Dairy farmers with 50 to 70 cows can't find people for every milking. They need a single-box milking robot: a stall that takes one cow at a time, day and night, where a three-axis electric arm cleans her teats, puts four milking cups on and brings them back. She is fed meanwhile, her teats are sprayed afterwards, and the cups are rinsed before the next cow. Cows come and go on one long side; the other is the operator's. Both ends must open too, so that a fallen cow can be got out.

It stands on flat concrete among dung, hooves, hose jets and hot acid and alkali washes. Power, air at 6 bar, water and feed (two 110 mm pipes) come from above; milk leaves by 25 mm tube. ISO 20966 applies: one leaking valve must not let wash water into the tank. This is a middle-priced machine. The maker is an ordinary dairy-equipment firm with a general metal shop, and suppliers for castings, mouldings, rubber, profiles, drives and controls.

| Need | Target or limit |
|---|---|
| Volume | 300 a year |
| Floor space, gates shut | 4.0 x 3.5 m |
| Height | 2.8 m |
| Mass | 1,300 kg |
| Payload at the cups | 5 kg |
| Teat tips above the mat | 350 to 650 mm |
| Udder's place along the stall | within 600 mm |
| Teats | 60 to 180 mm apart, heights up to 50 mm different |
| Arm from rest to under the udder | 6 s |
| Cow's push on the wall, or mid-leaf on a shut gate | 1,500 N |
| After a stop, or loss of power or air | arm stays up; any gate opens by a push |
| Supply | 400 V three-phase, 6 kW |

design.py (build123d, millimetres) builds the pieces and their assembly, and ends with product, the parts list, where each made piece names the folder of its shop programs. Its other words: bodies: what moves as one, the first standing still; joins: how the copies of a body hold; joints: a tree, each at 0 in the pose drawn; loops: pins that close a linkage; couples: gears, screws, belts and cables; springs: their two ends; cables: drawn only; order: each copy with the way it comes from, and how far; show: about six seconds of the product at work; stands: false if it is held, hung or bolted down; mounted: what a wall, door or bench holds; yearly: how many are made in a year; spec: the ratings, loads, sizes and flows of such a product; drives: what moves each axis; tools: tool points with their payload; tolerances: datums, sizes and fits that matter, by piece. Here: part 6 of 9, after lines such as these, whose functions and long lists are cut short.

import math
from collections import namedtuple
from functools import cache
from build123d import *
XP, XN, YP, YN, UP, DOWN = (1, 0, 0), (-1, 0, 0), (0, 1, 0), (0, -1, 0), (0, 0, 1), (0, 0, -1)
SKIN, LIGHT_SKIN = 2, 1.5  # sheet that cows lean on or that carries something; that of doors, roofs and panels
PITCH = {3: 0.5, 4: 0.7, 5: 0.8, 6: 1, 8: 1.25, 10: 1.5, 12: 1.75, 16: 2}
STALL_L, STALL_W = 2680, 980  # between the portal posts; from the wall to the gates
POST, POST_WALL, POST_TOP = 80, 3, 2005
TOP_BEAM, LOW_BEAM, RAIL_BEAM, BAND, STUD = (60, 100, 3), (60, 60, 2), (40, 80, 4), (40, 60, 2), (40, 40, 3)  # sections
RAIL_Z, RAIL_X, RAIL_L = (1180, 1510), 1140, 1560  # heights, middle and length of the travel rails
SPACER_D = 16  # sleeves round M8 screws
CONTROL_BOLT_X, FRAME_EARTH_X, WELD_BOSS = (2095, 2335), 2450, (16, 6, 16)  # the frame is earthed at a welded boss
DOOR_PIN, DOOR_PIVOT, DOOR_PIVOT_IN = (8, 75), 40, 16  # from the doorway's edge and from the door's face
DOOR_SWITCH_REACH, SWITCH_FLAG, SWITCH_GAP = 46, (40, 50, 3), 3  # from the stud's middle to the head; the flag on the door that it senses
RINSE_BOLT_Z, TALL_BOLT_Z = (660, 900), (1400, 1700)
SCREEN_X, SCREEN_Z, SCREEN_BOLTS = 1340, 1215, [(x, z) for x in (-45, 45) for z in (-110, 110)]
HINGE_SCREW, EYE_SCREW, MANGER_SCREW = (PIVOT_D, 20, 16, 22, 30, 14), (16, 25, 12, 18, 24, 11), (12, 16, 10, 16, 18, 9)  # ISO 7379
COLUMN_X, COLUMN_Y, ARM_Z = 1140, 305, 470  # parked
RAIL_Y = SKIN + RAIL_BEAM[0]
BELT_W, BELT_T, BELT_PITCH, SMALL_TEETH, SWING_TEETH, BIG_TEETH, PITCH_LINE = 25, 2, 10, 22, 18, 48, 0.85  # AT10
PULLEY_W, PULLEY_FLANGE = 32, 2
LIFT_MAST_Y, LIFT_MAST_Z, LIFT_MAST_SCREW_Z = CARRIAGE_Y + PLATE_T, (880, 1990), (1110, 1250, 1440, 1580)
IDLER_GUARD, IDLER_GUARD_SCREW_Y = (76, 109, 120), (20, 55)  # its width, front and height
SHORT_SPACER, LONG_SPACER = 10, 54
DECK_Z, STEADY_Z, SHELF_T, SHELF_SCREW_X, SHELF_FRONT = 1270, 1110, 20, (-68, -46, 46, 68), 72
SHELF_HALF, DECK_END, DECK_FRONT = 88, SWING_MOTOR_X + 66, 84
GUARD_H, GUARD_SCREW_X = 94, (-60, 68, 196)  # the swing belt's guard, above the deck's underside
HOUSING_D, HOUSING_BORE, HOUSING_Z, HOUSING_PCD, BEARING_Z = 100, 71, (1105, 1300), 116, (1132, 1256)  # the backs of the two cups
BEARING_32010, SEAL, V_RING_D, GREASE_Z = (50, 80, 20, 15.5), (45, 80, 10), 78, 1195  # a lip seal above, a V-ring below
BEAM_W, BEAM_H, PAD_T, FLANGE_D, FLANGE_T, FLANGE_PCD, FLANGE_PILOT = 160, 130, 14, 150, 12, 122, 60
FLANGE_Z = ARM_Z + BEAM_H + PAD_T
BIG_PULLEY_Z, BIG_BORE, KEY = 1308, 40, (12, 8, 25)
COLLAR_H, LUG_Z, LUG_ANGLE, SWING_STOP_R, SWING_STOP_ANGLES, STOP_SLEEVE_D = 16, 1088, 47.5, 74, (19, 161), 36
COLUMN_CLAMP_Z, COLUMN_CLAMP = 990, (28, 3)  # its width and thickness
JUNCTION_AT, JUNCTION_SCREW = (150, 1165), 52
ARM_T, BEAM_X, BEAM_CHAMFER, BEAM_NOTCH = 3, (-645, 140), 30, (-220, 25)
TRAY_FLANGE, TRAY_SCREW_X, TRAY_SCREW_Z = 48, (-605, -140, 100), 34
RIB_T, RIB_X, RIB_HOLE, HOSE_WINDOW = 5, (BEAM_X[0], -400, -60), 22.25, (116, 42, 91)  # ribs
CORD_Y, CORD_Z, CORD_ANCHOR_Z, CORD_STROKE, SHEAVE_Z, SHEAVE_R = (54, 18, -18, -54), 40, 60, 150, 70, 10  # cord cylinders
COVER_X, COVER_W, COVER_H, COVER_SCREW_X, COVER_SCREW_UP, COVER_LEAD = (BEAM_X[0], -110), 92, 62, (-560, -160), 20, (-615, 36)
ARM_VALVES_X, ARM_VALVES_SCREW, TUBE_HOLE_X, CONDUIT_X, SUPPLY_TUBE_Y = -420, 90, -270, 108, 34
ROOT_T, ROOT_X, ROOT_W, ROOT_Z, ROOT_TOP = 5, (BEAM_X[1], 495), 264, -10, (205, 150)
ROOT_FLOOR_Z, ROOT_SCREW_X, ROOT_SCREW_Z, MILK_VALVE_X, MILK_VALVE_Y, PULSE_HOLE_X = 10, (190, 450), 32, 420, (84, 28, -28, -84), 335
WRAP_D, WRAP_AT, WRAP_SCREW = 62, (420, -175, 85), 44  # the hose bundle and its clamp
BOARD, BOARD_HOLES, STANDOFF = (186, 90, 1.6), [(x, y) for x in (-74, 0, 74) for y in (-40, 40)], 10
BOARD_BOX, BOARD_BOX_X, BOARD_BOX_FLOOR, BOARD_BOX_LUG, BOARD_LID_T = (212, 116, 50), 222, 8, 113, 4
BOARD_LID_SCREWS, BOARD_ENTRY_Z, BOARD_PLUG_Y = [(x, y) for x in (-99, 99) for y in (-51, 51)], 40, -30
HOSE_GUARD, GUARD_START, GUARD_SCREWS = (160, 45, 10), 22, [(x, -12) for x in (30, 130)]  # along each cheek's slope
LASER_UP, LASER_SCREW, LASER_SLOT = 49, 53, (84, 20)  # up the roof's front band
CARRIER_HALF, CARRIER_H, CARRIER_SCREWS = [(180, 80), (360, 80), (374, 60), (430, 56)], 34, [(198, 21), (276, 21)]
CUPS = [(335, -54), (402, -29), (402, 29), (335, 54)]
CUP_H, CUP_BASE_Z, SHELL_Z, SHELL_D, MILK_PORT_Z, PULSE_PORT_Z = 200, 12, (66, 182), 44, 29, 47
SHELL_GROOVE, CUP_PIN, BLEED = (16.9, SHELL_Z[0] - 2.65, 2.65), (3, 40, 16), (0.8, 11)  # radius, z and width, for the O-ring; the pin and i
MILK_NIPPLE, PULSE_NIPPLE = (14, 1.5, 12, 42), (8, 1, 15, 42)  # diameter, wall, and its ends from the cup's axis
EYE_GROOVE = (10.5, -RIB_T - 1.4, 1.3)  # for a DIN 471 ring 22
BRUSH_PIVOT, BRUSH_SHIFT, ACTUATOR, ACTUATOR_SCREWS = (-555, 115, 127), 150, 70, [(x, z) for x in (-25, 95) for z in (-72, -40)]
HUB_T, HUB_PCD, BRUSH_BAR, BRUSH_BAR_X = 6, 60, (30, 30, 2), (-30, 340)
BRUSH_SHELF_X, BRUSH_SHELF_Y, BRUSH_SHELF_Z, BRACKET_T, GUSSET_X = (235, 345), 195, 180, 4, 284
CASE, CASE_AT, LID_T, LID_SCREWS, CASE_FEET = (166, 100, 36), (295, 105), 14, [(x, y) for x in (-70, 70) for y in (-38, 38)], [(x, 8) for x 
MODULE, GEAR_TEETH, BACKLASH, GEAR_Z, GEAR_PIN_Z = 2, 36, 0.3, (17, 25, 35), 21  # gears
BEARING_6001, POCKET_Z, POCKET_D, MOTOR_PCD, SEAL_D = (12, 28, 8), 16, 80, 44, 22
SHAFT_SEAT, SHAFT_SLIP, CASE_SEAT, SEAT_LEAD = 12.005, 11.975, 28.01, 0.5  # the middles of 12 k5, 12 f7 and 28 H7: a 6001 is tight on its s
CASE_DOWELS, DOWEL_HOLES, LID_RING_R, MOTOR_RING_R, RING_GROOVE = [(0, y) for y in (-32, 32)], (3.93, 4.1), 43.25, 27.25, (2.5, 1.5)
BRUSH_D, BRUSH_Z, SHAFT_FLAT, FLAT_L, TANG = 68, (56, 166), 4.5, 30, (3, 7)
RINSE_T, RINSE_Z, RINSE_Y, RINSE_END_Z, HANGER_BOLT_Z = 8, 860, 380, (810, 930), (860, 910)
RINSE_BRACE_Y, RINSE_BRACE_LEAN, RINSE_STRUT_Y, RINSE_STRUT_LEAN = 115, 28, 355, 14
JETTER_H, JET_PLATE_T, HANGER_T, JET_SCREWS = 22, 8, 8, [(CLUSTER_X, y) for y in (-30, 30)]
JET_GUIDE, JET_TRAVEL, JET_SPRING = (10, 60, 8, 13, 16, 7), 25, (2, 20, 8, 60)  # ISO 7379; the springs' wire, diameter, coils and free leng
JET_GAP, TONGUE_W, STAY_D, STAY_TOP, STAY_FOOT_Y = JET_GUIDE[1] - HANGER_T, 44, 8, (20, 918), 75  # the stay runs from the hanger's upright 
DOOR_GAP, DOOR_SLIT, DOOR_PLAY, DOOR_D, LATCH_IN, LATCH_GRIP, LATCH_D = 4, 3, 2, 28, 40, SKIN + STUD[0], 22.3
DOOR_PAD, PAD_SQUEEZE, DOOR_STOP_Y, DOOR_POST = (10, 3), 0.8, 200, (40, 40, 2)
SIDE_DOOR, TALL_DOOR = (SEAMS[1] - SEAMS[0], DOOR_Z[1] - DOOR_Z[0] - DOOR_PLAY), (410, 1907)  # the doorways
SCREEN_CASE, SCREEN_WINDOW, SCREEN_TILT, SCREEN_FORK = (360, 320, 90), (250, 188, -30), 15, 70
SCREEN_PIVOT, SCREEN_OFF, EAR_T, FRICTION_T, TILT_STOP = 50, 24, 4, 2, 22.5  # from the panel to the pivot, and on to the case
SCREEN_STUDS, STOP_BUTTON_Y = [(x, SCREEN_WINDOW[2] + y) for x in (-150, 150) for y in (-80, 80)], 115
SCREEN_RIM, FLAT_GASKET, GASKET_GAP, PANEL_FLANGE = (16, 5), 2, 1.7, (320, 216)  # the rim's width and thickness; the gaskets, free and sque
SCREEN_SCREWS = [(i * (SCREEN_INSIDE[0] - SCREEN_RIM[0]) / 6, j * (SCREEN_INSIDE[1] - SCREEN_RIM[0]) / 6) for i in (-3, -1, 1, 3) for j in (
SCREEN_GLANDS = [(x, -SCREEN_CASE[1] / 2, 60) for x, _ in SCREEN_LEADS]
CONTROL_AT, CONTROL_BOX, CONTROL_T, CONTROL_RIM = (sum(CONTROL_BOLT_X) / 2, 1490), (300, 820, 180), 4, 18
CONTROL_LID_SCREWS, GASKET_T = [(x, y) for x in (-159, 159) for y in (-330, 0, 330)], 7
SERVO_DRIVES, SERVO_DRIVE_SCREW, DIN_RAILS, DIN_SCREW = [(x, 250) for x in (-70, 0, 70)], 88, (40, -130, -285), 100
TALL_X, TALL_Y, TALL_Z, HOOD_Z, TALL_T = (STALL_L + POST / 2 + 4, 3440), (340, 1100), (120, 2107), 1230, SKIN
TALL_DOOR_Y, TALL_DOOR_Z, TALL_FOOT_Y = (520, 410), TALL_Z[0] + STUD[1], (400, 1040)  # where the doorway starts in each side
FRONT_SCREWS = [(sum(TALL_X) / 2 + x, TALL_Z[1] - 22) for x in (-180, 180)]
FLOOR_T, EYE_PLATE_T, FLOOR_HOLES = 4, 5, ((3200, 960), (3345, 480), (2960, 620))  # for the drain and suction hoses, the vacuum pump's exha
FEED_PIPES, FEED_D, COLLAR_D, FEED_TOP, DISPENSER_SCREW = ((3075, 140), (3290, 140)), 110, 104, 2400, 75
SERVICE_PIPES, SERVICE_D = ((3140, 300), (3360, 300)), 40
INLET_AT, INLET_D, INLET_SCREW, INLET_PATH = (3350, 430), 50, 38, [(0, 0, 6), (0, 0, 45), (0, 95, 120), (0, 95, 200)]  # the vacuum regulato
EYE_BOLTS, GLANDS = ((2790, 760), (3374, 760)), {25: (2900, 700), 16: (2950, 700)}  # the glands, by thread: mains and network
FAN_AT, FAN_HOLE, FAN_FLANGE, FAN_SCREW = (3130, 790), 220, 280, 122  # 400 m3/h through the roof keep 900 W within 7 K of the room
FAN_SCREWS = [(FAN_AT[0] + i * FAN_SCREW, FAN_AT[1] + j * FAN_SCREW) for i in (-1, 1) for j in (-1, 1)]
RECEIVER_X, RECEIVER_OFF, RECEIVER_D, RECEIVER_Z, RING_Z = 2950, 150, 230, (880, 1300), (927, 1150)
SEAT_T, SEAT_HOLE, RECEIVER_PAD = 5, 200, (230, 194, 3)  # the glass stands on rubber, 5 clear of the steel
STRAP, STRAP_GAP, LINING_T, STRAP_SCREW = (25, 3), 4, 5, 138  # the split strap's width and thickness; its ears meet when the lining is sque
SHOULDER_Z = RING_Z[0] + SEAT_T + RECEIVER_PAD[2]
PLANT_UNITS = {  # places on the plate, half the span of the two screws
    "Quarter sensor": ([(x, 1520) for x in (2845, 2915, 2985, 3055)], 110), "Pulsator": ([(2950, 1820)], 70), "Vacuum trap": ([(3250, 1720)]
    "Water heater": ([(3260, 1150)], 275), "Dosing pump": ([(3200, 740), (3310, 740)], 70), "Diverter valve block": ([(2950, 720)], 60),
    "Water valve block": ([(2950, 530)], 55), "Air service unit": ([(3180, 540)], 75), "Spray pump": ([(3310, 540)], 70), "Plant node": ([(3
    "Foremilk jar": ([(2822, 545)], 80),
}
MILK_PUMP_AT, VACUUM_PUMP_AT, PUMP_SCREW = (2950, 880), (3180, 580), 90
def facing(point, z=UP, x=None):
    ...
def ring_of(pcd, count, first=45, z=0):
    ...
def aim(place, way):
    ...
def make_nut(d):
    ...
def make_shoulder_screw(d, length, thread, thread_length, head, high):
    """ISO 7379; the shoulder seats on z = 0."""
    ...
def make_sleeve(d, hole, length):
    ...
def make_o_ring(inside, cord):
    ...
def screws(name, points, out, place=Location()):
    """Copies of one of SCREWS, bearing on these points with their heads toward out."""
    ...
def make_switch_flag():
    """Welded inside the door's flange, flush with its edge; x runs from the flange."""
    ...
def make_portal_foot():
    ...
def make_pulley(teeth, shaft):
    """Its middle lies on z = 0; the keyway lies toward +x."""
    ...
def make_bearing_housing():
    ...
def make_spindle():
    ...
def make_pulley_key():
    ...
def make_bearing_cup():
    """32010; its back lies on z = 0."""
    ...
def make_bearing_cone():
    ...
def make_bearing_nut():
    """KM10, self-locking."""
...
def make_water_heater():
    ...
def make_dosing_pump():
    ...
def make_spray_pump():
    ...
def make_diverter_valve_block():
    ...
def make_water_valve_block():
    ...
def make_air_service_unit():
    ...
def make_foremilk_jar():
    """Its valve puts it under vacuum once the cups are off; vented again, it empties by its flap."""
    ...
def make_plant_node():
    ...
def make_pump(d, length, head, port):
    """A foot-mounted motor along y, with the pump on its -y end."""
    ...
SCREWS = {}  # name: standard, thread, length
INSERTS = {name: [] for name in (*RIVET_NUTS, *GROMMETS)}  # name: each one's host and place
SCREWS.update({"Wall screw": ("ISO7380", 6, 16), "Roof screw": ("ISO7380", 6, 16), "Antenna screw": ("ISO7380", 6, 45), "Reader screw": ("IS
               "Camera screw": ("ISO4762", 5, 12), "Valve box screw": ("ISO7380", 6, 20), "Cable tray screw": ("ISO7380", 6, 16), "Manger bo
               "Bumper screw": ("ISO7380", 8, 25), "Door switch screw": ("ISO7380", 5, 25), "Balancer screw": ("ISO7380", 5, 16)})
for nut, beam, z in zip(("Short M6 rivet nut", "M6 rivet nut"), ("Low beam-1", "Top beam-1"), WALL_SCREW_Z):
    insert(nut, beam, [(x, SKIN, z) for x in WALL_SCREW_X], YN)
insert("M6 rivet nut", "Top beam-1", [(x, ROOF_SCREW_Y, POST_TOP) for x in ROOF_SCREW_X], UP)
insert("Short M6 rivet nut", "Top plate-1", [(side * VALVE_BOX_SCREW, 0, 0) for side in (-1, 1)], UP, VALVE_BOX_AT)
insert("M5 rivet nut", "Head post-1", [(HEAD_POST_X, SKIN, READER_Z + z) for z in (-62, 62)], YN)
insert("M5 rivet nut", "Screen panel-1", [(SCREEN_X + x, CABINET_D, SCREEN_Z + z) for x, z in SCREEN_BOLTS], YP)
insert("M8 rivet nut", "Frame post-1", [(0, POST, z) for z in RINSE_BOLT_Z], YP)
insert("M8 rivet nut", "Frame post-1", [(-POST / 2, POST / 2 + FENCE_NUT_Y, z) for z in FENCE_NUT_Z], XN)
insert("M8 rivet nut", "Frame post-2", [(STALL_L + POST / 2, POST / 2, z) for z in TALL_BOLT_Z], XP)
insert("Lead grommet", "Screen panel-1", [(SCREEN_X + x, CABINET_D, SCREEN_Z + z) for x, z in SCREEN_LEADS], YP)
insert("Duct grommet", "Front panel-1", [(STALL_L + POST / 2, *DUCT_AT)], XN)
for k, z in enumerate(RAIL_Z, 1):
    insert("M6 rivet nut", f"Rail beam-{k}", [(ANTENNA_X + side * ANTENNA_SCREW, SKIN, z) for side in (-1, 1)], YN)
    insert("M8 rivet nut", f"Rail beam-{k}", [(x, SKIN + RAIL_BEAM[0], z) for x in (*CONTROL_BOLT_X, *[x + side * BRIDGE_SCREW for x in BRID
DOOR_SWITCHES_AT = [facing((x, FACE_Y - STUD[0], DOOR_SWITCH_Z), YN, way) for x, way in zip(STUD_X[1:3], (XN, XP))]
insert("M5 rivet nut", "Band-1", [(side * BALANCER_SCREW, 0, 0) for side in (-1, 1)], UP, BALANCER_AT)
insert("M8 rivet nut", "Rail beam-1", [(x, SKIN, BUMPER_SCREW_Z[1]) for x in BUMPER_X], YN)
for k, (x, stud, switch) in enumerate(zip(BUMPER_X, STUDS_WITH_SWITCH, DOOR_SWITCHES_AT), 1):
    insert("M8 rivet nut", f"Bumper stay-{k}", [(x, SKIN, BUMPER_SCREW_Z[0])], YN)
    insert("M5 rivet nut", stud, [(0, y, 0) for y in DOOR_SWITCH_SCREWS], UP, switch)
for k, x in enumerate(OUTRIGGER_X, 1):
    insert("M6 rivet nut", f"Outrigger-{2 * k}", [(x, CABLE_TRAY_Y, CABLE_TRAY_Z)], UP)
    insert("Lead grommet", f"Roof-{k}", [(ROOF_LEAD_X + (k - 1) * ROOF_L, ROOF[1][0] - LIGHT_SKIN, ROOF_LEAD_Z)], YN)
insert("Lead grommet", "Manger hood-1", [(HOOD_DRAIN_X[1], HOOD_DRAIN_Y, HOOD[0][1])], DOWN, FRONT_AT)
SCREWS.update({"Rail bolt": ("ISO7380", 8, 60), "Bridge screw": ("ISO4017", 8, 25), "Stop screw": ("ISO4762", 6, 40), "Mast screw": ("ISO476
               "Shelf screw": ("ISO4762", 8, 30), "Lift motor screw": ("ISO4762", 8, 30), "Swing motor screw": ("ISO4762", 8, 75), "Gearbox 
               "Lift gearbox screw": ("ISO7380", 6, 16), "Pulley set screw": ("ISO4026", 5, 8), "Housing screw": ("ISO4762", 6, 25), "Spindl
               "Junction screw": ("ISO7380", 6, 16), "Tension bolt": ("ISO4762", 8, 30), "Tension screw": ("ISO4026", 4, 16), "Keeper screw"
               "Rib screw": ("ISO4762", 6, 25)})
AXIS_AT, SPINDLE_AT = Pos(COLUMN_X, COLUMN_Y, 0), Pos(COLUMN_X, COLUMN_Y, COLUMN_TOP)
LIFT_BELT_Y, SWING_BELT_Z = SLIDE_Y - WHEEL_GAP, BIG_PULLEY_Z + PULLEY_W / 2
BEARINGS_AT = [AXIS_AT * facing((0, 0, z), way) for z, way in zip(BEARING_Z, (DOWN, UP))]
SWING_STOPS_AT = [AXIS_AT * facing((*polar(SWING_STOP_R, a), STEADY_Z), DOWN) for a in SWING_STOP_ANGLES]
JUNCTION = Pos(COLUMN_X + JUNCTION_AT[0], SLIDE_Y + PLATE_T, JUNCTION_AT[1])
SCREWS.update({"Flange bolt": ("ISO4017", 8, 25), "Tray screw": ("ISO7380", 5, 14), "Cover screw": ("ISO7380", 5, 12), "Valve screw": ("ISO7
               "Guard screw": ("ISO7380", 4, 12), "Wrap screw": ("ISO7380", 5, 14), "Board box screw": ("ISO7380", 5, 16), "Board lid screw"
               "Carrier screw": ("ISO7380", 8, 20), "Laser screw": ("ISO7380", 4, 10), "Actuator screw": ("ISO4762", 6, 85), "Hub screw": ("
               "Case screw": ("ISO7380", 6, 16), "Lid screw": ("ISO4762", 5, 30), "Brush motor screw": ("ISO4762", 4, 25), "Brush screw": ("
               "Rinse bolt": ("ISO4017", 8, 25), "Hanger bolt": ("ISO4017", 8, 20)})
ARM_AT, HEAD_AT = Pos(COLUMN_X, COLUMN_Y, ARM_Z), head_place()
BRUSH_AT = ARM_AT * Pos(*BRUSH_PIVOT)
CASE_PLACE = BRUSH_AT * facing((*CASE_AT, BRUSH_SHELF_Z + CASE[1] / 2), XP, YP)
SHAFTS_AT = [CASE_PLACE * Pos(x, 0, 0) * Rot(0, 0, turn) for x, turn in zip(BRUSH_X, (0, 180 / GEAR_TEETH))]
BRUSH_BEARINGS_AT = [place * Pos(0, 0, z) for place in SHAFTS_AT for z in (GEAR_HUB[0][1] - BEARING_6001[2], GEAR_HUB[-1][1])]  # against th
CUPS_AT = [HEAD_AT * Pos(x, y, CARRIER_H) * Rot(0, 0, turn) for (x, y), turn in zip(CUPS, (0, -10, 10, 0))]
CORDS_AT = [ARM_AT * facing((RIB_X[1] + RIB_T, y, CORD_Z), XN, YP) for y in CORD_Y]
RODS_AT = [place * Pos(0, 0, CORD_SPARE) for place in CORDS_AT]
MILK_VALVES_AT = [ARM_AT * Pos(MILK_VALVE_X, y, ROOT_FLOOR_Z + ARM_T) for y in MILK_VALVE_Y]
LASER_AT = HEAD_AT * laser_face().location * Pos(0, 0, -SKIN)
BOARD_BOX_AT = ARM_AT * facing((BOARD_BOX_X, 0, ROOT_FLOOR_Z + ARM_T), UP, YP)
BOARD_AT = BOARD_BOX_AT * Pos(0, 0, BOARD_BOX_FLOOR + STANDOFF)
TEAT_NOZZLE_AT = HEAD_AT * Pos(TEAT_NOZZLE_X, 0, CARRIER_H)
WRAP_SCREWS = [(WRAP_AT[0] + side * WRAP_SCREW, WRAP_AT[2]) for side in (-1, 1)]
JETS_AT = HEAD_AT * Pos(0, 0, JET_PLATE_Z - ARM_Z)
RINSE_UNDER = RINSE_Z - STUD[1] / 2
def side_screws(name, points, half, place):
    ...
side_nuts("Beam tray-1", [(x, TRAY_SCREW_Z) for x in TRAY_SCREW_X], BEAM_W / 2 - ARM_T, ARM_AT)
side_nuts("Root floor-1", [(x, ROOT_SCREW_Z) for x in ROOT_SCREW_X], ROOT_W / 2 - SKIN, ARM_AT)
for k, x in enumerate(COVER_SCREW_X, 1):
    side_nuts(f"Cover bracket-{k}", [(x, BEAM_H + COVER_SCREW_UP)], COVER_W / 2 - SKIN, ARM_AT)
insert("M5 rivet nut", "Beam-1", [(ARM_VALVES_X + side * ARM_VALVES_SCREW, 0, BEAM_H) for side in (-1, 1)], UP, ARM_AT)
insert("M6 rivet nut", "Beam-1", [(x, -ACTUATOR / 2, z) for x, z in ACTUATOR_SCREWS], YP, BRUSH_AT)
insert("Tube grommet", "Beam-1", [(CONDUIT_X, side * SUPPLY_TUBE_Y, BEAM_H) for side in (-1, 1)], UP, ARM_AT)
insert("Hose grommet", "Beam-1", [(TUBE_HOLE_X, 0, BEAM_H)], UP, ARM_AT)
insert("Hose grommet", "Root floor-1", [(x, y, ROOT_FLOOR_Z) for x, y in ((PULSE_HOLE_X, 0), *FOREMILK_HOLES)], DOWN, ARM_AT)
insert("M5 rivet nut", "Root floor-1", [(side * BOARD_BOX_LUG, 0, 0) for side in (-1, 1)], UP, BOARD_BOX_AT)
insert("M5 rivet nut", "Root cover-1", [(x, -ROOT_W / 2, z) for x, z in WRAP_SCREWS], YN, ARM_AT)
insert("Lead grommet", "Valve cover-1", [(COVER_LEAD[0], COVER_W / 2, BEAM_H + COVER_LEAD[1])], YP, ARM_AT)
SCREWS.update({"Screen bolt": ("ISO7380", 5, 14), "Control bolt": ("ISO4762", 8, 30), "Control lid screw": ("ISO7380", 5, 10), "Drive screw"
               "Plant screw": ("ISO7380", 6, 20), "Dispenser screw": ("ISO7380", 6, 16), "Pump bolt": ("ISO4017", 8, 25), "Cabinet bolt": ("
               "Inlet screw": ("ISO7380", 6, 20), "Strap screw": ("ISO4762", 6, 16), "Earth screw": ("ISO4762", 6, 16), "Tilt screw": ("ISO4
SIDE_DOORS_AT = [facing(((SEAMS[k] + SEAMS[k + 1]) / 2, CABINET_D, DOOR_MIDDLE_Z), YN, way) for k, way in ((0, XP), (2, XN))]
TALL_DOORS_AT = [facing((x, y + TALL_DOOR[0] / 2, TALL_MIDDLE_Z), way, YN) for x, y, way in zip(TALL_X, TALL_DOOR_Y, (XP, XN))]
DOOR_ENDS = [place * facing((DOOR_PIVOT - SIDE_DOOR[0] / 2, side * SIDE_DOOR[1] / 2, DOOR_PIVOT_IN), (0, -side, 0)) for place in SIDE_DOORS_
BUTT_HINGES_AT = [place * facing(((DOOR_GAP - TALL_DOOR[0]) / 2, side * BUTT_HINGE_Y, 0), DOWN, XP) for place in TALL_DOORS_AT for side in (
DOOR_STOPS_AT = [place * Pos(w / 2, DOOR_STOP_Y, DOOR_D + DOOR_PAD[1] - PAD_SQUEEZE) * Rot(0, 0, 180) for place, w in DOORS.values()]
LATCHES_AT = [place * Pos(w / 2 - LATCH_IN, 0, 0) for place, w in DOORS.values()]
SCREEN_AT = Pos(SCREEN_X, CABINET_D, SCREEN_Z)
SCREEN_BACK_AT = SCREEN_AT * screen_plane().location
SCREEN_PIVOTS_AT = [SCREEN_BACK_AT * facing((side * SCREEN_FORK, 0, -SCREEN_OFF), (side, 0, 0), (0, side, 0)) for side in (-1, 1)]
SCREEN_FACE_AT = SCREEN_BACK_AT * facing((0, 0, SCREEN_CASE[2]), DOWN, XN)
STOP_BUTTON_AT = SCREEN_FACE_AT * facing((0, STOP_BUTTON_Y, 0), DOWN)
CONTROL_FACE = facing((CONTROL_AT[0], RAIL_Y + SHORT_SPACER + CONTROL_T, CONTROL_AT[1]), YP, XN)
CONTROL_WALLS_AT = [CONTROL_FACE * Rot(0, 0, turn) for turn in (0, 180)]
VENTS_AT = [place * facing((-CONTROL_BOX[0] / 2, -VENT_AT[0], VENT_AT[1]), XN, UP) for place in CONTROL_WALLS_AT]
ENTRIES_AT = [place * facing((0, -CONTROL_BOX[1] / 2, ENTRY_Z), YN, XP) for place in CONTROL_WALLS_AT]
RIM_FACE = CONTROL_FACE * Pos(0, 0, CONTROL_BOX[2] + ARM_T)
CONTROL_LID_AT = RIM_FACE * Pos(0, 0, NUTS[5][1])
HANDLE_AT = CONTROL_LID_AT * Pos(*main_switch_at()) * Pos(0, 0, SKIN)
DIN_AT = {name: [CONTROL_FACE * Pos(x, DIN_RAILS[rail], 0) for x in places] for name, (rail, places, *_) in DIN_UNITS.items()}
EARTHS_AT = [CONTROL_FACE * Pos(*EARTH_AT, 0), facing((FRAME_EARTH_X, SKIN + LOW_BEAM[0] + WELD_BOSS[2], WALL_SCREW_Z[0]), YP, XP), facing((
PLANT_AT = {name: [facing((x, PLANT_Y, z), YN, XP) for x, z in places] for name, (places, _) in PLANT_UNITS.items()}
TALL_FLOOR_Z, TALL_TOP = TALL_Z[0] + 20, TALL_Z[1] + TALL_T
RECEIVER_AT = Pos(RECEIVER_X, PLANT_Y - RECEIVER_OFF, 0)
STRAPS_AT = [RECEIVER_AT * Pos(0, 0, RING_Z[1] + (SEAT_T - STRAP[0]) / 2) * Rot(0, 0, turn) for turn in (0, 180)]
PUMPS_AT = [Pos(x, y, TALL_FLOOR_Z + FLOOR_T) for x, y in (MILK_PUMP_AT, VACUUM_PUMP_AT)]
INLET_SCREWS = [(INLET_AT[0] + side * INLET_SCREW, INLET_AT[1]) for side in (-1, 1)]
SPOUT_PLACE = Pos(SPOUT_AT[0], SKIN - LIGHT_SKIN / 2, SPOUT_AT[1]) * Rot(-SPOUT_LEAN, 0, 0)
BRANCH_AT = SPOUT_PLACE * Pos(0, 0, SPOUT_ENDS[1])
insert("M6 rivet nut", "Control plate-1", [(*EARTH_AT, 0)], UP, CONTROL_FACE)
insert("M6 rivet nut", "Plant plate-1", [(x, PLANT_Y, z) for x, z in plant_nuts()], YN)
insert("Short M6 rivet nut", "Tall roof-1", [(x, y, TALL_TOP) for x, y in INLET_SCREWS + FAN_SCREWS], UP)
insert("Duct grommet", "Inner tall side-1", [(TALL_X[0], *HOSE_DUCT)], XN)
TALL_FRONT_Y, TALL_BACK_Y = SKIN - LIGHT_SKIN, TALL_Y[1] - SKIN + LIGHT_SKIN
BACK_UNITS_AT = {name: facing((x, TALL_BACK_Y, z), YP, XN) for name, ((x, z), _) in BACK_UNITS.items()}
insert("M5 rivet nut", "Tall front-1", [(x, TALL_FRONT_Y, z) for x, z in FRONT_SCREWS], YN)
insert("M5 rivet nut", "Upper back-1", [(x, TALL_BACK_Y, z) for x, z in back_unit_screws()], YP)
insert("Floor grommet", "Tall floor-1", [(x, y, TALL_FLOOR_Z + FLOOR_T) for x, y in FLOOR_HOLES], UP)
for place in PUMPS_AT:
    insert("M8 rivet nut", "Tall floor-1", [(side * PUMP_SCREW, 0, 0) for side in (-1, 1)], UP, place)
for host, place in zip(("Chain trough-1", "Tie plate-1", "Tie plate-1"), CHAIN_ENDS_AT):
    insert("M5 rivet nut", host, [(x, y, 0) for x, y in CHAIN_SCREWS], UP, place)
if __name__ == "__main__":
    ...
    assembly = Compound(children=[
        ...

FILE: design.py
        AXIS_AT * Pos(0, 0, HOUSING_Z[0]) * make_bearing_housing(),  # Bearing housing-1
        *screws("Housing screw", ring_of(HOUSING_PCD, 4, z=HOUSING_Z[1]), UP, AXIS_AT),  # Housing screw
        *[place * make_bearing_cup() for place in BEARINGS_AT],  # Swing bearing cup
        *[place * make_bearing_cone() for place in BEARINGS_AT],  # Swing bearing cone
        AXIS_AT * facing((0, 0, HOUSING_Z[1]), DOWN) * make_lip_seal(),  # Lip seal-1
        SPINDLE_AT * Pos(0, 0, COLLAR_H) * make_v_ring(),  # V-ring-1
        AXIS_AT * facing((0, HOUSING_D / 2, GREASE_Z), YP) * make_grease_nipple(),  # Grease nipple-1
        BEARINGS_AT[1] * Pos(0, 0, BEARING_32010[2]) * make_bearing_nut(),  # Bearing nut-1
        SPINDLE_AT * make_spindle(),  # Spindle-1
        SPINDLE_AT * make_pulley_key(),  # Pulley key-1
        AXIS_AT * Pos(0, 0, SWING_BELT_Z) * make_pulley(BIG_TEETH, BIG_BORE),  # Swing pulley-1
        AXIS_AT * Pos(0, 0, BIG_PULLEY_Z + PULLEY_W) * make_sleeve(50, 10.5, 4),  # Spindle washer-1
        *screws("Spindle screw", [(0, 0, BIG_PULLEY_Z + PULLEY_W + 4)], UP, AXIS_AT),  # Spindle screw
        AXIS_AT * Pos(0, 0, FLANGE_Z + FLANGE_T) * make_column(),  # Column-1
        AXIS_AT * Pos(0, 0, FLANGE_Z) * make_column_flange(),  # Column flange-1
        AXIS_AT * Pos(0, 0, LUG_Z) * Rot(0, 0, LUG_ANGLE) * make_stop_lug(),  # Stop lug-1
        AXIS_AT * Pos(0, 0, COLUMN_CLAMP_Z) * Rot(0, 0, 205) * make_column_clamp(),  # Column clamp-1
        *[place * make_shoulder_screw(*HINGE_SCREW) for place in SWING_STOPS_AT],  # Stop pin
        *[place * make_sleeve(STOP_SLEEVE_D, *HINGE_SCREW[:2]) for place in SWING_STOPS_AT],  # Swing buffer
        JUNCTION * make_junction_box(),  # Junction box-1
        *screws("Junction screw", [(side * JUNCTION_SCREW, 5, 0) for side in (-1, 1)], YP, JUNCTION),  # Junction screw
        ARM_AT * make_beam(),  # Beam-1
        ARM_AT * make_beam_tray(),  # Beam tray-1
        *side_screws("Tray screw", [(x, TRAY_SCREW_Z) for x in TRAY_SCREW_X], BEAM_W / 2, ARM_AT),  # Tray screw
        *[ARM_AT * facing((x, 0, 0), XP, YP) * make_beam_rib() for x in RIB_X],  # Beam rib
        ARM_AT * Pos(0, 0, BEAM_H) * make_flange_pad(),  # Flange pad-1
        *screws("Flange bolt", ring_of(FLANGE_PCD, 6, 0, FLANGE_Z + FLANGE_T), UP, AXIS_AT),  # Flange bolt
        ARM_AT * facing((sum(COVER_X) / 2, 0, BEAM_H + COVER_H), DOWN, XP) * make_valve_cover(),  # Valve cover-1
        *[ARM_AT * Pos(x, 0, BEAM_H) * make_cover_bracket() for x in COVER_SCREW_X],  # Cover bracket
        *side_screws("Cover screw", [(x, BEAM_H + COVER_SCREW_UP) for x in COVER_SCREW_X], COVER_W / 2, ARM_AT),  # Cover screw
        ARM_AT * Pos(ARM_VALVES_X, 0, BEAM_H) * make_arm_valves(),  # Arm valve block-1
        *screws("Valve screw", [(ARM_VALVES_X + side * ARM_VALVES_SCREW, 0, BEAM_H + 6) for side in (-1, 1)], UP, ARM_AT),  # Valve screw
        ARM_AT * Pos(CONDUIT_X, 0, BEAM_H) * make_conduit_gland(),  # Conduit gland-1
        ARM_AT * facing((CONDUIT_X, 0, BEAM_H - ARM_T), DOWN) * make_nut(25),  # Gland nut-1
        ARM_AT * facing((ROOT_X[0], 0, 0), XP, YP) * make_root_plate(),  # Root plate-1
        ARM_AT * make_root_floor(),  # Root floor-1
        ARM_AT * make_root_cover(),  # Root cover-1
        *side_screws("Cover screw", [(x, ROOT_SCREW_Z) for x in ROOT_SCREW_X], ROOT_W / 2, ARM_AT),  # Cover screw
        *screws("Cover screw", [(COLUMN_X, LIFT_MAST_Y + y, LIFT_MAST_Z[0] - SKIN) for y in IDLER_GUARD_SCREW_Y], DOWN),  # Cover screw
        *screws("Cover screw", [(x, DECK_FRONT + LIGHT_SKIN, DECK_Z + SHELF_T / 2) for x in GUARD_SCREW_X], YP, AXIS_AT),  # Cover screw
        *[place * make_milk_valve() for place in MILK_VALVES_AT],  # Milk valve
        *[place * make_milk_elbow() for place in MILK_VALVES_AT],  # Milk elbow
        ARM_AT * Pos(*WRAP_AT) * make_wrap_clamp(),  # Wrap clamp-1
        *screws("Wrap screw", [(x, -ROOT_W / 2 - 3, z) for x, z in WRAP_SCREWS], YN, ARM_AT),  # Wrap screw
        BOARD_BOX_AT * make_board_box(),  # Board box-1
        BOARD_BOX_AT * Pos(0, 0, BOARD_BOX[2]) * make_board_box_lid(),  # Board box lid-1
        *screws("Board box screw", [(side * BOARD_BOX_LUG, 0, 4) for side in (-1, 1)], UP, BOARD_BOX_AT),  # Board box screw
        *screws("Board lid screw", [(x, y, BOARD_BOX[2] + BOARD_LID_T) for x, y in BOARD_LID_SCREWS], UP, BOARD_BOX_AT),  # Board lid screw
        *[place * facing((0, 0, -ARM_T), DOWN) * make_nut(22) for place in MILK_VALVES_AT],  # Panel nut
        BOARD_AT * make_arm_board(),  # Arm board-1
        *[BOARD_AT * Pos(x, y, -STANDOFF) * make_standoff() for x, y in BOARD_HOLES],  # Standoff
        *screws("Board screw", [(x, y, BOARD[2]) for x, y in BOARD_HOLES], UP, BOARD_AT),  # Board screw
        *[place * make_cord_cylinder() for place in CORDS_AT],  # Cord cylinder
        *[place * make_cord_piston() for place in RODS_AT],  # Cord piston
        *[place * Pos(0, 0, RIB_T) * make_nut(22) for place in CORDS_AT],  # Cylinder nut
        *[place * make_sheave_fork() for place in RODS_AT],  # Sheave fork
        *[place * facing((0, 0, SHEAVE_Z), XP) * make_sheave() for place in RODS_AT],  # Sheave
        *[ARM_AT * facing((RIB_X[0] + RIB_T, y, CORD_ANCHOR_Z), XP) * make_cord_adjuster() for y in CORD_Y],  # Cord adjuster
        *[ARM_AT * facing((RIB_X[0], y, CORD_Z), XN) * make_cord_eye() for y in CORD_Y],  # Cord eye
        *[ARM_AT * facing((RIB_X[0] - EYE_GROOVE[1] - 0.05, y, CORD_Z), XN, DOWN) * make_circlip() for y in CORD_Y],  # Circlip
        HEAD_AT * make_outer_head_side(),  # Outer head side-1
        HEAD_AT * make_inner_head_side(),  # Inner head side-1
        *[HEAD_AT * guard_plane(side).location * make_hose_guard() for side in (-1, 1)],  # Hose guard
        *[s for side in (-1, 1) for s in screws("Guard screw", [(x, y, side * (HOSE_GUARD[2] / 2 + ARM_T)) for x, y in GUARD_SCREWS], (0, 0, side), HEAD_AT * guard_plane(side).location)],  # Guard screw
        HEAD_AT * make_head_floor(),  # Head floor-1
        HEAD_AT * make_head_roof(),  # Head roof-1
        HEAD_AT * Pos(0, 0, BEAM_H) * make_knee_top(),  # Knee top-1
        LASER_AT * make_laser(),  # Teat laser-1
        LASER_AT * make_laser_window(),  # Laser window-1
        *screws("Laser screw", [(side * LASER_SCREW, 0, SKIN) for side in (-1, 1)], UP, LASER_AT),  # Laser screw
        HEAD_AT * make_cup_carrier(),  # Cup carrier-1
        *side_screws("Carrier screw", CARRIER_SCREWS, BEAM_W / 2 + ARM_T, HEAD_AT),  # Carrier screw
        *[HEAD_AT * facing((x, -BEAM_W / 2, z), YP) * make_carrier_pillar() for x, z in CARRIER_SCREWS],  # Carrier pillar
        TEAT_NOZZLE_AT * make_teat_nozzle(),  # Teat nozzle-1
        *[place * make_cup_foot() for place in CUPS_AT],  # Cup foot
        *[place * make_cup_base() for place in CUPS_AT],  # Cup base
        *[place * facing((-MILK_NIPPLE[2], 0, MILK_PORT_Z), XN, UP) * make_milk_nipple() for place in CUPS_AT],  # Milk nipple
        *[place * facing((-PULSE_NIPPLE[2], 0, PULSE_PORT_Z), XN) * make_pulse_nipple() for place in CUPS_AT],  # Pulse nipple
        *[place * facing((0, -CUP_PIN[1] / 2, CUP_PIN[2]), YP) * make_pin(*CUP_PIN[:2]) for place in CUPS_AT],  # Cup pin

        *[place * Pos(0, 0, SHELL_GROOVE[1] + SHELL_GROOVE[2] / 2) * make_o_ring(2 * SHELL_GROOVE[0], 2) for place in CUPS_AT],  # Shell O-ring
        *[place * make_cup_shell() for place in CUPS_AT],  # Cup shell
        *[place * make_liner() for place in CUPS_AT],  # Liner
        BRUSH_AT * make_actuator(),  # Rotary actuator-1
        BRUSH_AT * make_actuator_flange(),  # Actuator flange-1
        *screws("Actuator screw", [(x, ACTUATOR / 2, z) for x, z in ACTUATOR_SCREWS], YP, BRUSH_AT),  # Actuator screw
        BRUSH_AT * make_brush_hub(),  # Brush hub-1
        *screws("Hub screw", ring_of(HUB_PCD, 4, z=HUB_T), UP, BRUSH_AT),  # Hub screw
        BRUSH_AT * facing((BRUSH_BAR_X[0], 0, HUB_T + BRUSH_BAR[1] / 2), XP, YP) * make_brush_bar(),  # Brush bar-1
        BRUSH_AT * make_brush_bracket(),  # Brush bracket-1
        BRUSH_AT * facing((GUSSET_X, BRUSH_BAR[0] / 2 + BRACKET_T, BRUSH_SHELF_Z - BRACKET_T), XP, YP) * make_brush_gusset(),  # Brush gusset-1
        CASE_PLACE * make_gear_case(),  # Gear case-1
        CASE_PLACE * Pos(0, 0, CASE[2]) * make_gear_lid(),  # Gear lid-1
        *[CASE_PLACE * Pos(x, y, CASE[2] - 9) * make_pin(4, 16) for x, y in CASE_DOWELS],  # Case dowel
        CASE_PLACE * Pos(0, 0, CASE[2] - RING_GROOVE[1] + 1) * make_lid_ring(),  # Lid O-ring-1
        SHAFTS_AT[0] * Pos(0, 0, RING_GROOVE[1] - 1) * make_o_ring(52, 2),  # Motor O-ring-1
        *screws("Case screw", [(x, -CASE[1] / 2 - BRACKET_T, z) for x, z in CASE_FEET], YN, CASE_PLACE),  # Case screw
        *screws("Lid screw", [(x, y, CASE[2] + LID_T) for x, y in LID_SCREWS], UP, CASE_PLACE),  # Lid screw
        SHAFTS_AT[0] * make_brush_motor(),  # Brush motor-1
        SHAFTS_AT[0] * make_brush_motor_cap(),  # Brush motor cap-1
        SHAFTS_AT[0] * make_brush_motor_shaft(),  # Brush motor shaft-1
        *screws("Brush motor screw", ring_of(MOTOR_PCD, 4, z=POCKET_Z), UP, SHAFTS_AT[0]),  # Brush motor screw
        *[place * make_brush_shaft() for place in SHAFTS_AT],  # Brush shaft
        *[place * make_brush_gear() for place in SHAFTS_AT],  # Brush gear
        *[place * facing((-14, 0, GEAR_PIN_Z), XP) * make_pin(4, 28) for place in SHAFTS_AT],  # Gear pin
        *[place * make_inner_ring() for place in BRUSH_BEARINGS_AT],  # Brush bearing inner ring
        *[place * make_outer_ring() for place in BRUSH_BEARINGS_AT],  # Brush bearing outer ring
        *[place * Pos(0, 0, CASE[2] + LID_T - 5) * make_sleeve(SEAL_D, SHAFT_SLIP, 5) for place in SHAFTS_AT],  # Brush seal
        *[place * make_brush() for place in SHAFTS_AT],  # Brush
        *[s for place in SHAFTS_AT for s in screws("Brush screw", [(0, 0, BRUSH_Z[1])], UP, place)],  # Brush screw
        facing((0, POST + RINSE_T, 0), YN, XP) * make_rinse_plate(),  # Rinse plate-1
        facing((0, POST + RINSE_T, RINSE_Z), YP, XP) * make_rinse_arm(),  # Rinse arm-1
        facing((0, RINSE_Y + RINSE_T, 0), YN, XP) * make_rinse_end_plate(),  # Rinse end plate-1
        Pos(0, RINSE_BRACE_Y, RINSE_UNDER) * Rot(RINSE_BRACE_LEAN, 0, 0) * make_rinse_brace(),  # Rinse brace-1
        Pos(0, RINSE_STRUT_Y, RINSE_UNDER) * Rot(-RINSE_STRUT_LEAN, 0, 0) * make_rinse_strut(),  # Rinse strut-1
        Pos(0, RINSE_BRACE_Y + brace_drop() * math.tan(math.radians(RINSE_BRACE_LEAN)), 0) * Rot(0, 0, 90) * make_portal_foot(),  # Portal foot-4
        *screws("Rinse bolt", [(0, POST + RINSE_T, z) for z in RINSE_BOLT_Z], YP),  # Rinse bolt
        *screws("Hanger bolt", [(0, RINSE_Y + RINSE_T + HANGER_T, z) for z in HANGER_BOLT_Z], YP),  # Hanger bolt
        make_jet_hanger(),  # Jet hanger-1
        JETS_AT * make_jet_plate(),  # Jet plate-1
        *[JETS_AT * Pos(x, y, 0) * make_jetter() for x, y in CUPS],  # Jetter
        *[JETS_AT * Pos(x, y, JET_PLATE_T) * make_nut(12) for x, y in CUPS],  # Jetter nut
        *[JETS_AT * Pos(x, y, JET_PLATE_T) * make_sleeve(14, 10.2, JET_GAP - JET_TRAVEL) for x, y in JET_SCREWS],  # Jet stop
        *[JETS_AT * Pos(x, y, JET_PLATE_T) * make_jet_spring() for x, y in JET_SCREWS],  # Jet spring
        stay_plane().location * make_jet_stay(),  # Jet stay-1
        *[JETS_AT * Pos(x, y, JET_PLATE_T) * make_shoulder_screw(*JET_GUIDE) for x, y in JET_SCREWS],  # Jet guide
        *[place * make_side_door() for place in SIDE_DOORS_AT],  # Side door
        *[place * Pos(STUD[0] / 2 + DOOR_GAP + LIGHT_SKIN, 0, DOOR_D - LATCH_GRIP - SWITCH_FLAG[2]) * make_switch_flag() for place in DOOR_SWITCHES_AT],  # Switch flag
        *[place * make_tall_door() for place in TALL_DOORS_AT],  # Tall door
        *[end * make_door_bush() for end in DOOR_ENDS],  # Door bush
        *[end * Pos(0, 0, -deep) * make_sleeve(DOOR_PIN[0], 5, DOOR_PIN[1]) for end, deep in zip(DOOR_ENDS, [BAND[1], STUD[1] + DOOR_PLAY, STUD[1] + DOOR_PLAY, BAND[1]])],  # Door pin
        *[place * make_hinge_leaf() for place in BUTT_HINGES_AT],  # Hinge leaf
        *[place * make_hinge_flap() for place in BUTT_HINGES_AT],  # Hinge flap
        *[place * make_door_stop() for place in DOOR_STOPS_AT],  # Door stop
        *[place * Pos(6, 0, 0) * make_door_pad() for place in DOOR_STOPS_AT],  # Door pad
        *[place * make_latch_housing() for place in LATCHES_AT],  # Latch housing
        *[place * make_latch_insert() for place in LATCHES_AT],  # Latch insert
        *[place * make_latch_cam() for place in LATCHES_AT],  # Latch cam
        *[place * Pos(0, 0, LIGHT_SKIN) * make_nut(22) for place in LATCHES_AT],  # Latch nut
        SCREEN_AT * make_screen_bracket(),  # Screen bracket-1
        *screws("Screen bolt", [(x, ARM_T, z) for x, z in SCREEN_BOLTS], YP, SCREEN_AT),  # Screen bolt
        SCREEN_BACK_AT * make_screen_back(),  # Screen back-1
        *[place * Pos(0, 0, FRICTION_T) * make_screen_ear() for place in SCREEN_PIVOTS_AT],  # Screen ear
        *[place * make_sleeve(24, 6.2, FRICTION_T) for place in SCREEN_PIVOTS_AT],  # Friction washer
        *[s for place in SCREEN_PIVOTS_AT for s in screws("Tilt screw", [(0, 0, FRICTION_T + EAR_T)], UP, place)],  # Tilt screw
        *[place * facing((0, 0, -ARM_T), DOWN) * make_nut(6) for place in SCREEN_PIVOTS_AT],  # Tilt nut
        SCREEN_FACE_AT * make_screen_case(),  # Screen case-1
        *[SCREEN_FACE_AT * facing((side * (SCREEN_CASE[0] - SKIN) / 2, 0, 0), XP, YP) * make_screen_side() for side in (-1, 1)],  # Screen side
        SCREEN_BACK_AT * Pos(0, 0, ARM_T + GASKET_GAP) * make_screen_rim(),  # Screen rim-1
        SCREEN_BACK_AT * Pos(0, 0, ARM_T) * make_screen_gasket(),  # Screen gasket-1
        *screws("Cover screw", [(x, y, 0) for x, y in SCREEN_SCREWS], DOWN, SCREEN_BACK_AT),  # Cover screw
        SCREEN_FACE_AT * Pos(0, 0, SKIN) * make_panel_gasket(),  # Panel gasket-1
        SCREEN_FACE_AT * make_touch_panel(),  # Touch panel-1
        *[SCREEN_FACE_AT * Pos(x, y, 0) * make_pin(4, 12) for x, y in SCREEN_STUDS],  # Screen stud
        *[SCREEN_FACE_AT * Pos(x, y, SKIN + GASKET_GAP + 3) * make_nut(4) for x, y in SCREEN_STUDS],  # Screen nut
        STOP_BUTTON_AT * make_stop_button_body(),  # Emergency stop body-1
        STOP_BUTTON_AT * make_stop_button_head(),  # Emergency stop button-1
        STOP_BUTTON_AT * facing((0, 0, -SKIN), DOWN) * make_nut(22),  # Panel nut-5
        CONTROL_FACE * make_control_plate(),  # Control plate-1
        *[place * make_control_wall() for place in CONTROL_WALLS_AT],  # Control wall
        RIM_FACE * Pos(0, 0, -ARM_T) * make_control_rim(),  # Control rim-1
        *[RIM_FACE * Pos(x, y, 0) * make_nut(5) for x, y in CONTROL_LID_SCREWS],  # Rim nut
        CONTROL_LID_AT * make_control_lid(),  # Control lid-1
        CONTROL_LID_AT * Pos(0, 0, -GASKET_T) * make_lid_gasket(),  # Lid gasket-1
        *screws("Control lid screw", [(x, y, SKIN) for x, y in CONTROL_LID_SCREWS], UP, CONTROL_LID_AT),  # Control lid screw
        VENTS_AT[0] * make_vent(36),  # Filter fan-1
        VENTS_AT[1] * make_vent(14),  # Outlet filter-1
        *[place * make_entry_plate() for place in ENTRIES_AT],  # Cable entry grommet
        *[facing((x, RAIL_Y, z), YP) * make_sleeve(SPACER_D, 8.4, SHORT_SPACER) for x in CONTROL_BOLT_X for z in RAIL_Z],  # Short spacer
        *screws("Control bolt", [(x, RAIL_Y + SHORT_SPACER + CONTROL_T, z) for x in CONTROL_BOLT_X for z in RAIL_Z], YP),  # Control bolt
        *[CONTROL_FACE * Pos(x, y, 0) * make_servo_drive() for x, y in SERVO_DRIVES],  # Servo drive
        *screws("Drive screw", [(x, y + side * SERVO_DRIVE_SCREW, 4) for x, y in SERVO_DRIVES for side in (-1, 1)], UP, CONTROL_FACE),  # Drive screw
        *[CONTROL_FACE * Pos(0, y, 0) * make_din_rail() for y in DIN_RAILS],  # DIN rail
        *screws("DIN rail screw", [(side * DIN_SCREW, y, 1) for y in DIN_RAILS for side in (-1, 1)], UP, CONTROL_FACE),  # DIN rail screw
        EARTHS_AT[1] * Pos(0, 0, -WELD_BOSS[2]) * make_sleeve(*WELD_BOSS),  # Weld boss-1
        *[place * make_earth_lug() for place in EARTHS_AT],  # Earth lug
        *[place * Pos(0, 0, 1) * make_sleeve(11, 6.4, 0.7) for place in EARTHS_AT],  # Earth lock washer
        *[s for place in EARTHS_AT for s in screws("Earth screw", [(0, 0, 1.7)], UP, place)],  # Earth screw
        DIN_AT["Power supply"][0] * make_din_unit("Power supply"),  # Power supply-1
        DIN_AT["Controller"][0] * make_din_unit("Controller"),  # Controller-1
        DIN_AT["Network switch"][0] * make_din_unit("Network switch"),  # Network switch-1
        DIN_AT["Safety relay"][0] * make_din_unit("Safety relay"),  # Safety relay-1
        DIN_AT["Circuit protector"][0] * make_din_unit("Circuit protector"),  # Circuit protector-1
        DIN_AT["Main switch"][0] * make_din_unit("Main switch"),  # Main switch-1
        DIN_AT["Main switch"][0] * make_switch_shaft(),  # Switch shaft-1
        HANDLE_AT * make_handle_plate(),  # Handle plate-1
        HANDLE_AT * make_switch_handle(),  # Switch handle-1
        HANDLE_AT * facing((0, 0, -SKIN), DOWN) * make_nut(22),  # Panel nut-6
        DIN_AT["Breaker row"][0] * make_din_unit("Breaker row"),  # Breaker row-1
        *[place * make_din_unit("Starter") for place in DIN_AT["Starter"]],  # Starter
        *[place * make_din_unit("Actuator contactor") for place in DIN_AT["Actuator contactor"]],  # Actuator contactor
        Pos(TALL_X[0], 0, 0) * make_inner_tall_side(),  # Inner tall side-1
        Pos(TALL_X[1] - SKIN, 0, 0) * make_outer_tall_side(),  # Outer tall side-1
        make_tall_front(),  # Tall front-1
        make_lower_back(),  # Lower back-1
        make_upper_back(),  # Upper back-1
        Pos(0, 0, TALL_Z[1]) * make_tall_roof(),  # Tall roof-1
        Pos(0, 0, TALL_FLOOR_Z) * make_tall_floor(),  # Tall floor-1
        *[Pos(x, 0, z - STUD[1] / 2) * make_door_rail() for x in rail_x() for z in (TALL_DOOR_Z, TALL_Z[1])],  # Door rail
        *[Pos(x, y + off, TALL_DOOR_Z) * make_door_post() for x, y in zip(rail_x(), TALL_DOOR_Y) for off in (-DOOR_POST[1] / 2, TALL_DOOR[0] + DOOR_POST[1] / 2)],  # Door post
        *[Pos(x, y, 0) * make_levelling_foot() for x in rail_x() for y in TALL_FOOT_Y],  # Levelling foot
        *[facing((x, y, TALL_DOOR_Z - STUD[1]), DOWN) * make_nut(12) for x in rail_x() for y in TALL_FOOT_Y],  # Stud nut
        *[Pos(x, y, TALL_TOP) * make_eye_bolt() for x, y in EYE_BOLTS],  # Eye bolt
        *[Pos(x, y, TALL_Z[1] - EYE_PLATE_T) * make_eye_plate() for x, y in EYE_BOLTS],  # Eye plate
        *[facing((x, y, TALL_Z[1] - EYE_PLATE_T), DOWN) * make_nut(12) for x, y in EYE_BOLTS],  # Stud nut
        *[facing((STALL_L + POST / 2, POST / 2, z), XP) * make_sleeve(24, 8.4, TALL_X[0] - STALL_L - POST / 2) for z in TALL_BOLT_Z],  # Cabinet shim
        *screws("Cabinet bolt", [(TALL_X[0] + SKIN, POST / 2, z) for z in TALL_BOLT_Z], XP),  # Cabinet bolt
        Pos(*GLANDS[25], TALL_TOP) * make_cable_gland(25, 14),  # Mains gland-1
        facing((*GLANDS[25], TALL_Z[1]), DOWN) * make_nut(25),  # Gland nut-2
        Pos(*GLANDS[16], TALL_TOP) * make_cable_gland(16, 6),  # Network gland-1
        *[SCREEN_FACE_AT * facing(point, YN) * make_cable_gland(16, 6) for point in SCREEN_GLANDS],  # Network gland
        facing((*GLANDS[16], TALL_Z[1]), DOWN) * make_nut(16),  # Network gland nut-1
        *[SCREEN_FACE_AT * facing(point, YP, XP) * Pos(0, 0, SKIN) * make_nut(16) for point in SCREEN_GLANDS],  # Network gland nut
        *[Pos(x, y, TALL_TOP) * make_feed_collar() for x, y in FEED_PIPES],  # Feed collar
        *[Pos(x, y, TALL_TOP) * make_feed_pipe() for x, y in FEED_PIPES],  # Feed pipe
        *[Pos(x, y, TALL_Z[1] - 60) * make_service_pipe() for x, y in SERVICE_PIPES],  # Service pipe
        Pos(*INLET_AT, TALL_TOP) * make_air_inlet(),  # Air inlet-1
        *screws("Inlet screw", [(x, y, TALL_TOP + INLET_PATH[0][2]) for x, y in INLET_SCREWS], UP),  # Inlet screw
        BACK_UNITS_AT["Wash display"] * make_wash_display(),  # Wash display-1
        BACK_UNITS_AT["Key switch"] * make_key_switch(),  # Key switch-1
        *screws("Board box screw", [(x, TALL_BACK_Y + 3, z) for x, z in back_unit_screws()], YP),  # Board box screw
        *screws("Cover screw", [(x, TALL_FRONT_Y, z) for x, z in FRONT_SCREWS], YN),  # Cover screw
        Pos(*FAN_AT, TALL_TOP) * make_roof_fan(),  # Roof fan-1
        *screws("Roof screw", [(x, y, TALL_TOP + 3) for x, y in FAN_SCREWS], UP),  # Roof screw
        SPOUT_PLACE * make_feed_spout(),  # Feed spout-1
        BRANCH_AT * make_feed_branch(),  # Feed branch-1
        *[Pos(x, y, TALL_Z[1]) * make_feed_dispenser() for x, y in FEED_PIPES],  # Feed dispenser
        *screws("Dispenser screw", [(x, y + side * DISPENSER_SCREW, TALL_TOP) for x, y in FEED_PIPES for side in (-1, 1)], UP),  # Dispenser screw
        make_plant_plate(),  # Plant plate-1
        RECEIVER_AT * Pos(0, 0, RING_Z[0]) * make_receiver_seat(),  # Receiver seat-1
        RECEIVER_AT * Pos(0, 0, RING_Z[0] + SEAT_T) * make_receiver_pad(),  # Receiver pad-1
        RECEIVER_AT * Pos(0, 0, RING_Z[1]) * make_receiver_saddle(),  # Receiver saddle-1
        *[place * make_strap_half() for place in STRAPS_AT],  # Strap half
        *[place * make_strap_lining() for place in STRAPS_AT],  # Strap lining
        *[STRAPS_AT[0] * facing((side * STRAP_SCREW, STRAP[1], STRAP[0] / 2), YP) * make_sleeve(*WELD_BOSS) for side in (-1, 1)],  # Weld boss
        *screws("Strap screw", [(side * STRAP_SCREW, STRAP[1], STRAP[0] / 2) for side in (-1, 1)], YP, STRAPS_AT[1]),  # Strap screw
        RECEIVER_AT * Pos(0, 0, SHOULDER_Z) * make_receiver(),  # Milk receiver-1
        *[place * make_quarter_sensor() for place in PLANT_AT["Quarter sensor"]],  # Quarter sensor
        PLANT_AT["Pulsator"][0] * make_pulsator(),  # Pulsator-1
        PLANT_AT["Vacuum trap"][0] * make_vacuum_trap(),  # Vacuum trap-1
        PLANT_AT["Water heater"][0] * make_water_heater(),  # Water heater-1
        *[place * make_dosing_pump() for place in PLANT_AT["Dosing pump"]],  # Dosing pump
        PLANT_AT["Spray pump"][0] * make_spray_pump(),  # Spray pump-1
        PLANT_AT["Diverter valve block"][0] * make_diverter_valve_block(),  # Diverter valve block-1
        PLANT_AT["Water valve block"][0] * make_water_valve_block(),  # Water valve block-1

        PLANT_AT["Air service unit"][0] * make_air_service_unit(),  # Air service unit-1
        PLANT_AT["Plant node"][0] * make_plant_node(),  # Plant node-1
        PLANT_AT["Foremilk jar"][0] * make_foremilk_jar(),  # Foremilk jar-1
        *[s for name, (_, half) in PLANT_UNITS.items() for place in PLANT_AT[name] for s in screws("Plant screw", [(0, side * half, 5) for side in (-1, 1)], UP, place)],  # Plant screw
        PUMPS_AT[0] * make_pump(135, 220, 150, 28),  # Milk pump-1
        PUMPS_AT[1] * make_pump(160, 300, 240, 38),  # Vacuum pump-1
        *[s for place in PUMPS_AT for s in screws("Pump bolt", [(side * PUMP_SCREW, 0, 8) for side in (-1, 1)], UP, place)],  # Pump bolt
    ])


# ---------------------------------------------------------------- what the pieces are, how they are joined and how they move

STAINLESS, ALUMINIUM, ACETAL = "stainless steel 304", "aluminium 6061-T6", "acetal (POM)"
BRUSHED = "stainless steel"


def made(names, material=STAINLESS, finish=BRUSHED, **more):
    return {n: {"folder": n.lower().replace(" ", "_"), "material": material, "finish": finish, **more} for n in names.split(", ")}


def bought(name, sold_as, material, finish, grams, threads=(), **more):
    return {name: {"bought": sold_as, "material": material, "finish": finish, "grams": grams, **({"threads": list(threads)} if threads else {}), **more}}


def thread(d, points, way, length, male=False, pitch=None):
    return [{"male": male, "d": d, "pitch": pitch or PITCH[d], "from": list(p), "to": [a + b * length for a, b in zip(p, way)]} for p in points]


def copies(name, first, last=None):
    return [f"{name}-{k}" for k in range(first, (last or first) + 1)]


def joined(how, one, *others):
    return [[one, other, how] for other in others]


def put(names, way=None, travel=100, **more):
    step = {"put": [names] if isinstance(names, str) else list(names), **more}
    return {**step, "from": list(way), "travel": travel} if way else step


def group(name, *steps):
    return {"group": name, "steps": list(steps)}


def members(*steps):
    return [name for step in steps for name in (members(*step["steps"]) if "steps" in step else step["put"]) if name[0] != "@"]


def inserts(*hosts, later=None):
    """The steps that set these copies' rivet nuts and grommets, but for a kind that goes in later."""
    ways = {}
    for name, entries in INSERTS.items():
        for k, (host, place) in enumerate(entries, 1):
            if host in hosts and name != later:
                ways.setdefault(aim(place, UP), []).append(f"{name}-{k}")
    return [put(names, way, 20) for way, names in ways.items()]


def hinge(name, on, at, axis, span=None, **more):
    return {"name": name, "type": "hinge", "on": on, "moves": name, "at": list(at), "axis": list(axis), **({"range": list(span)} if span else {}), **more}


def slide(name, on, at, axis, span, **more):
    return {**hinge(name, on, at, axis, span, **more), "type": "slide"}


def standard_part(name, sold_as):
    return {name: {"bought": sold_as, "material": "stainless steel A2", "finish": BRUSHED}}


pieces, bodies, joins, joints, loops, couples, drives, order, mounted = {}, {"frame": []}, [], [], [], [], [], [], []
# Liquid thread lock would crack the plastic boxes' lugs; an earth screw must conduct, and has a toothed washer instead
LOCKS = {"Earth screw": "", **{name: " nylon patch" for name in ("Valve box screw", "Junction screw", "Inlet screw", "Plant screw", "Board box screw", "Board lid screw", "Door switch screw", "Balancer screw")}}
for name, (standard, d, length) in SCREWS.items():
    pieces |= standard_part(name, f"{standard} M{d}x{length}" + LOCKS.get(name, " thread lock"))
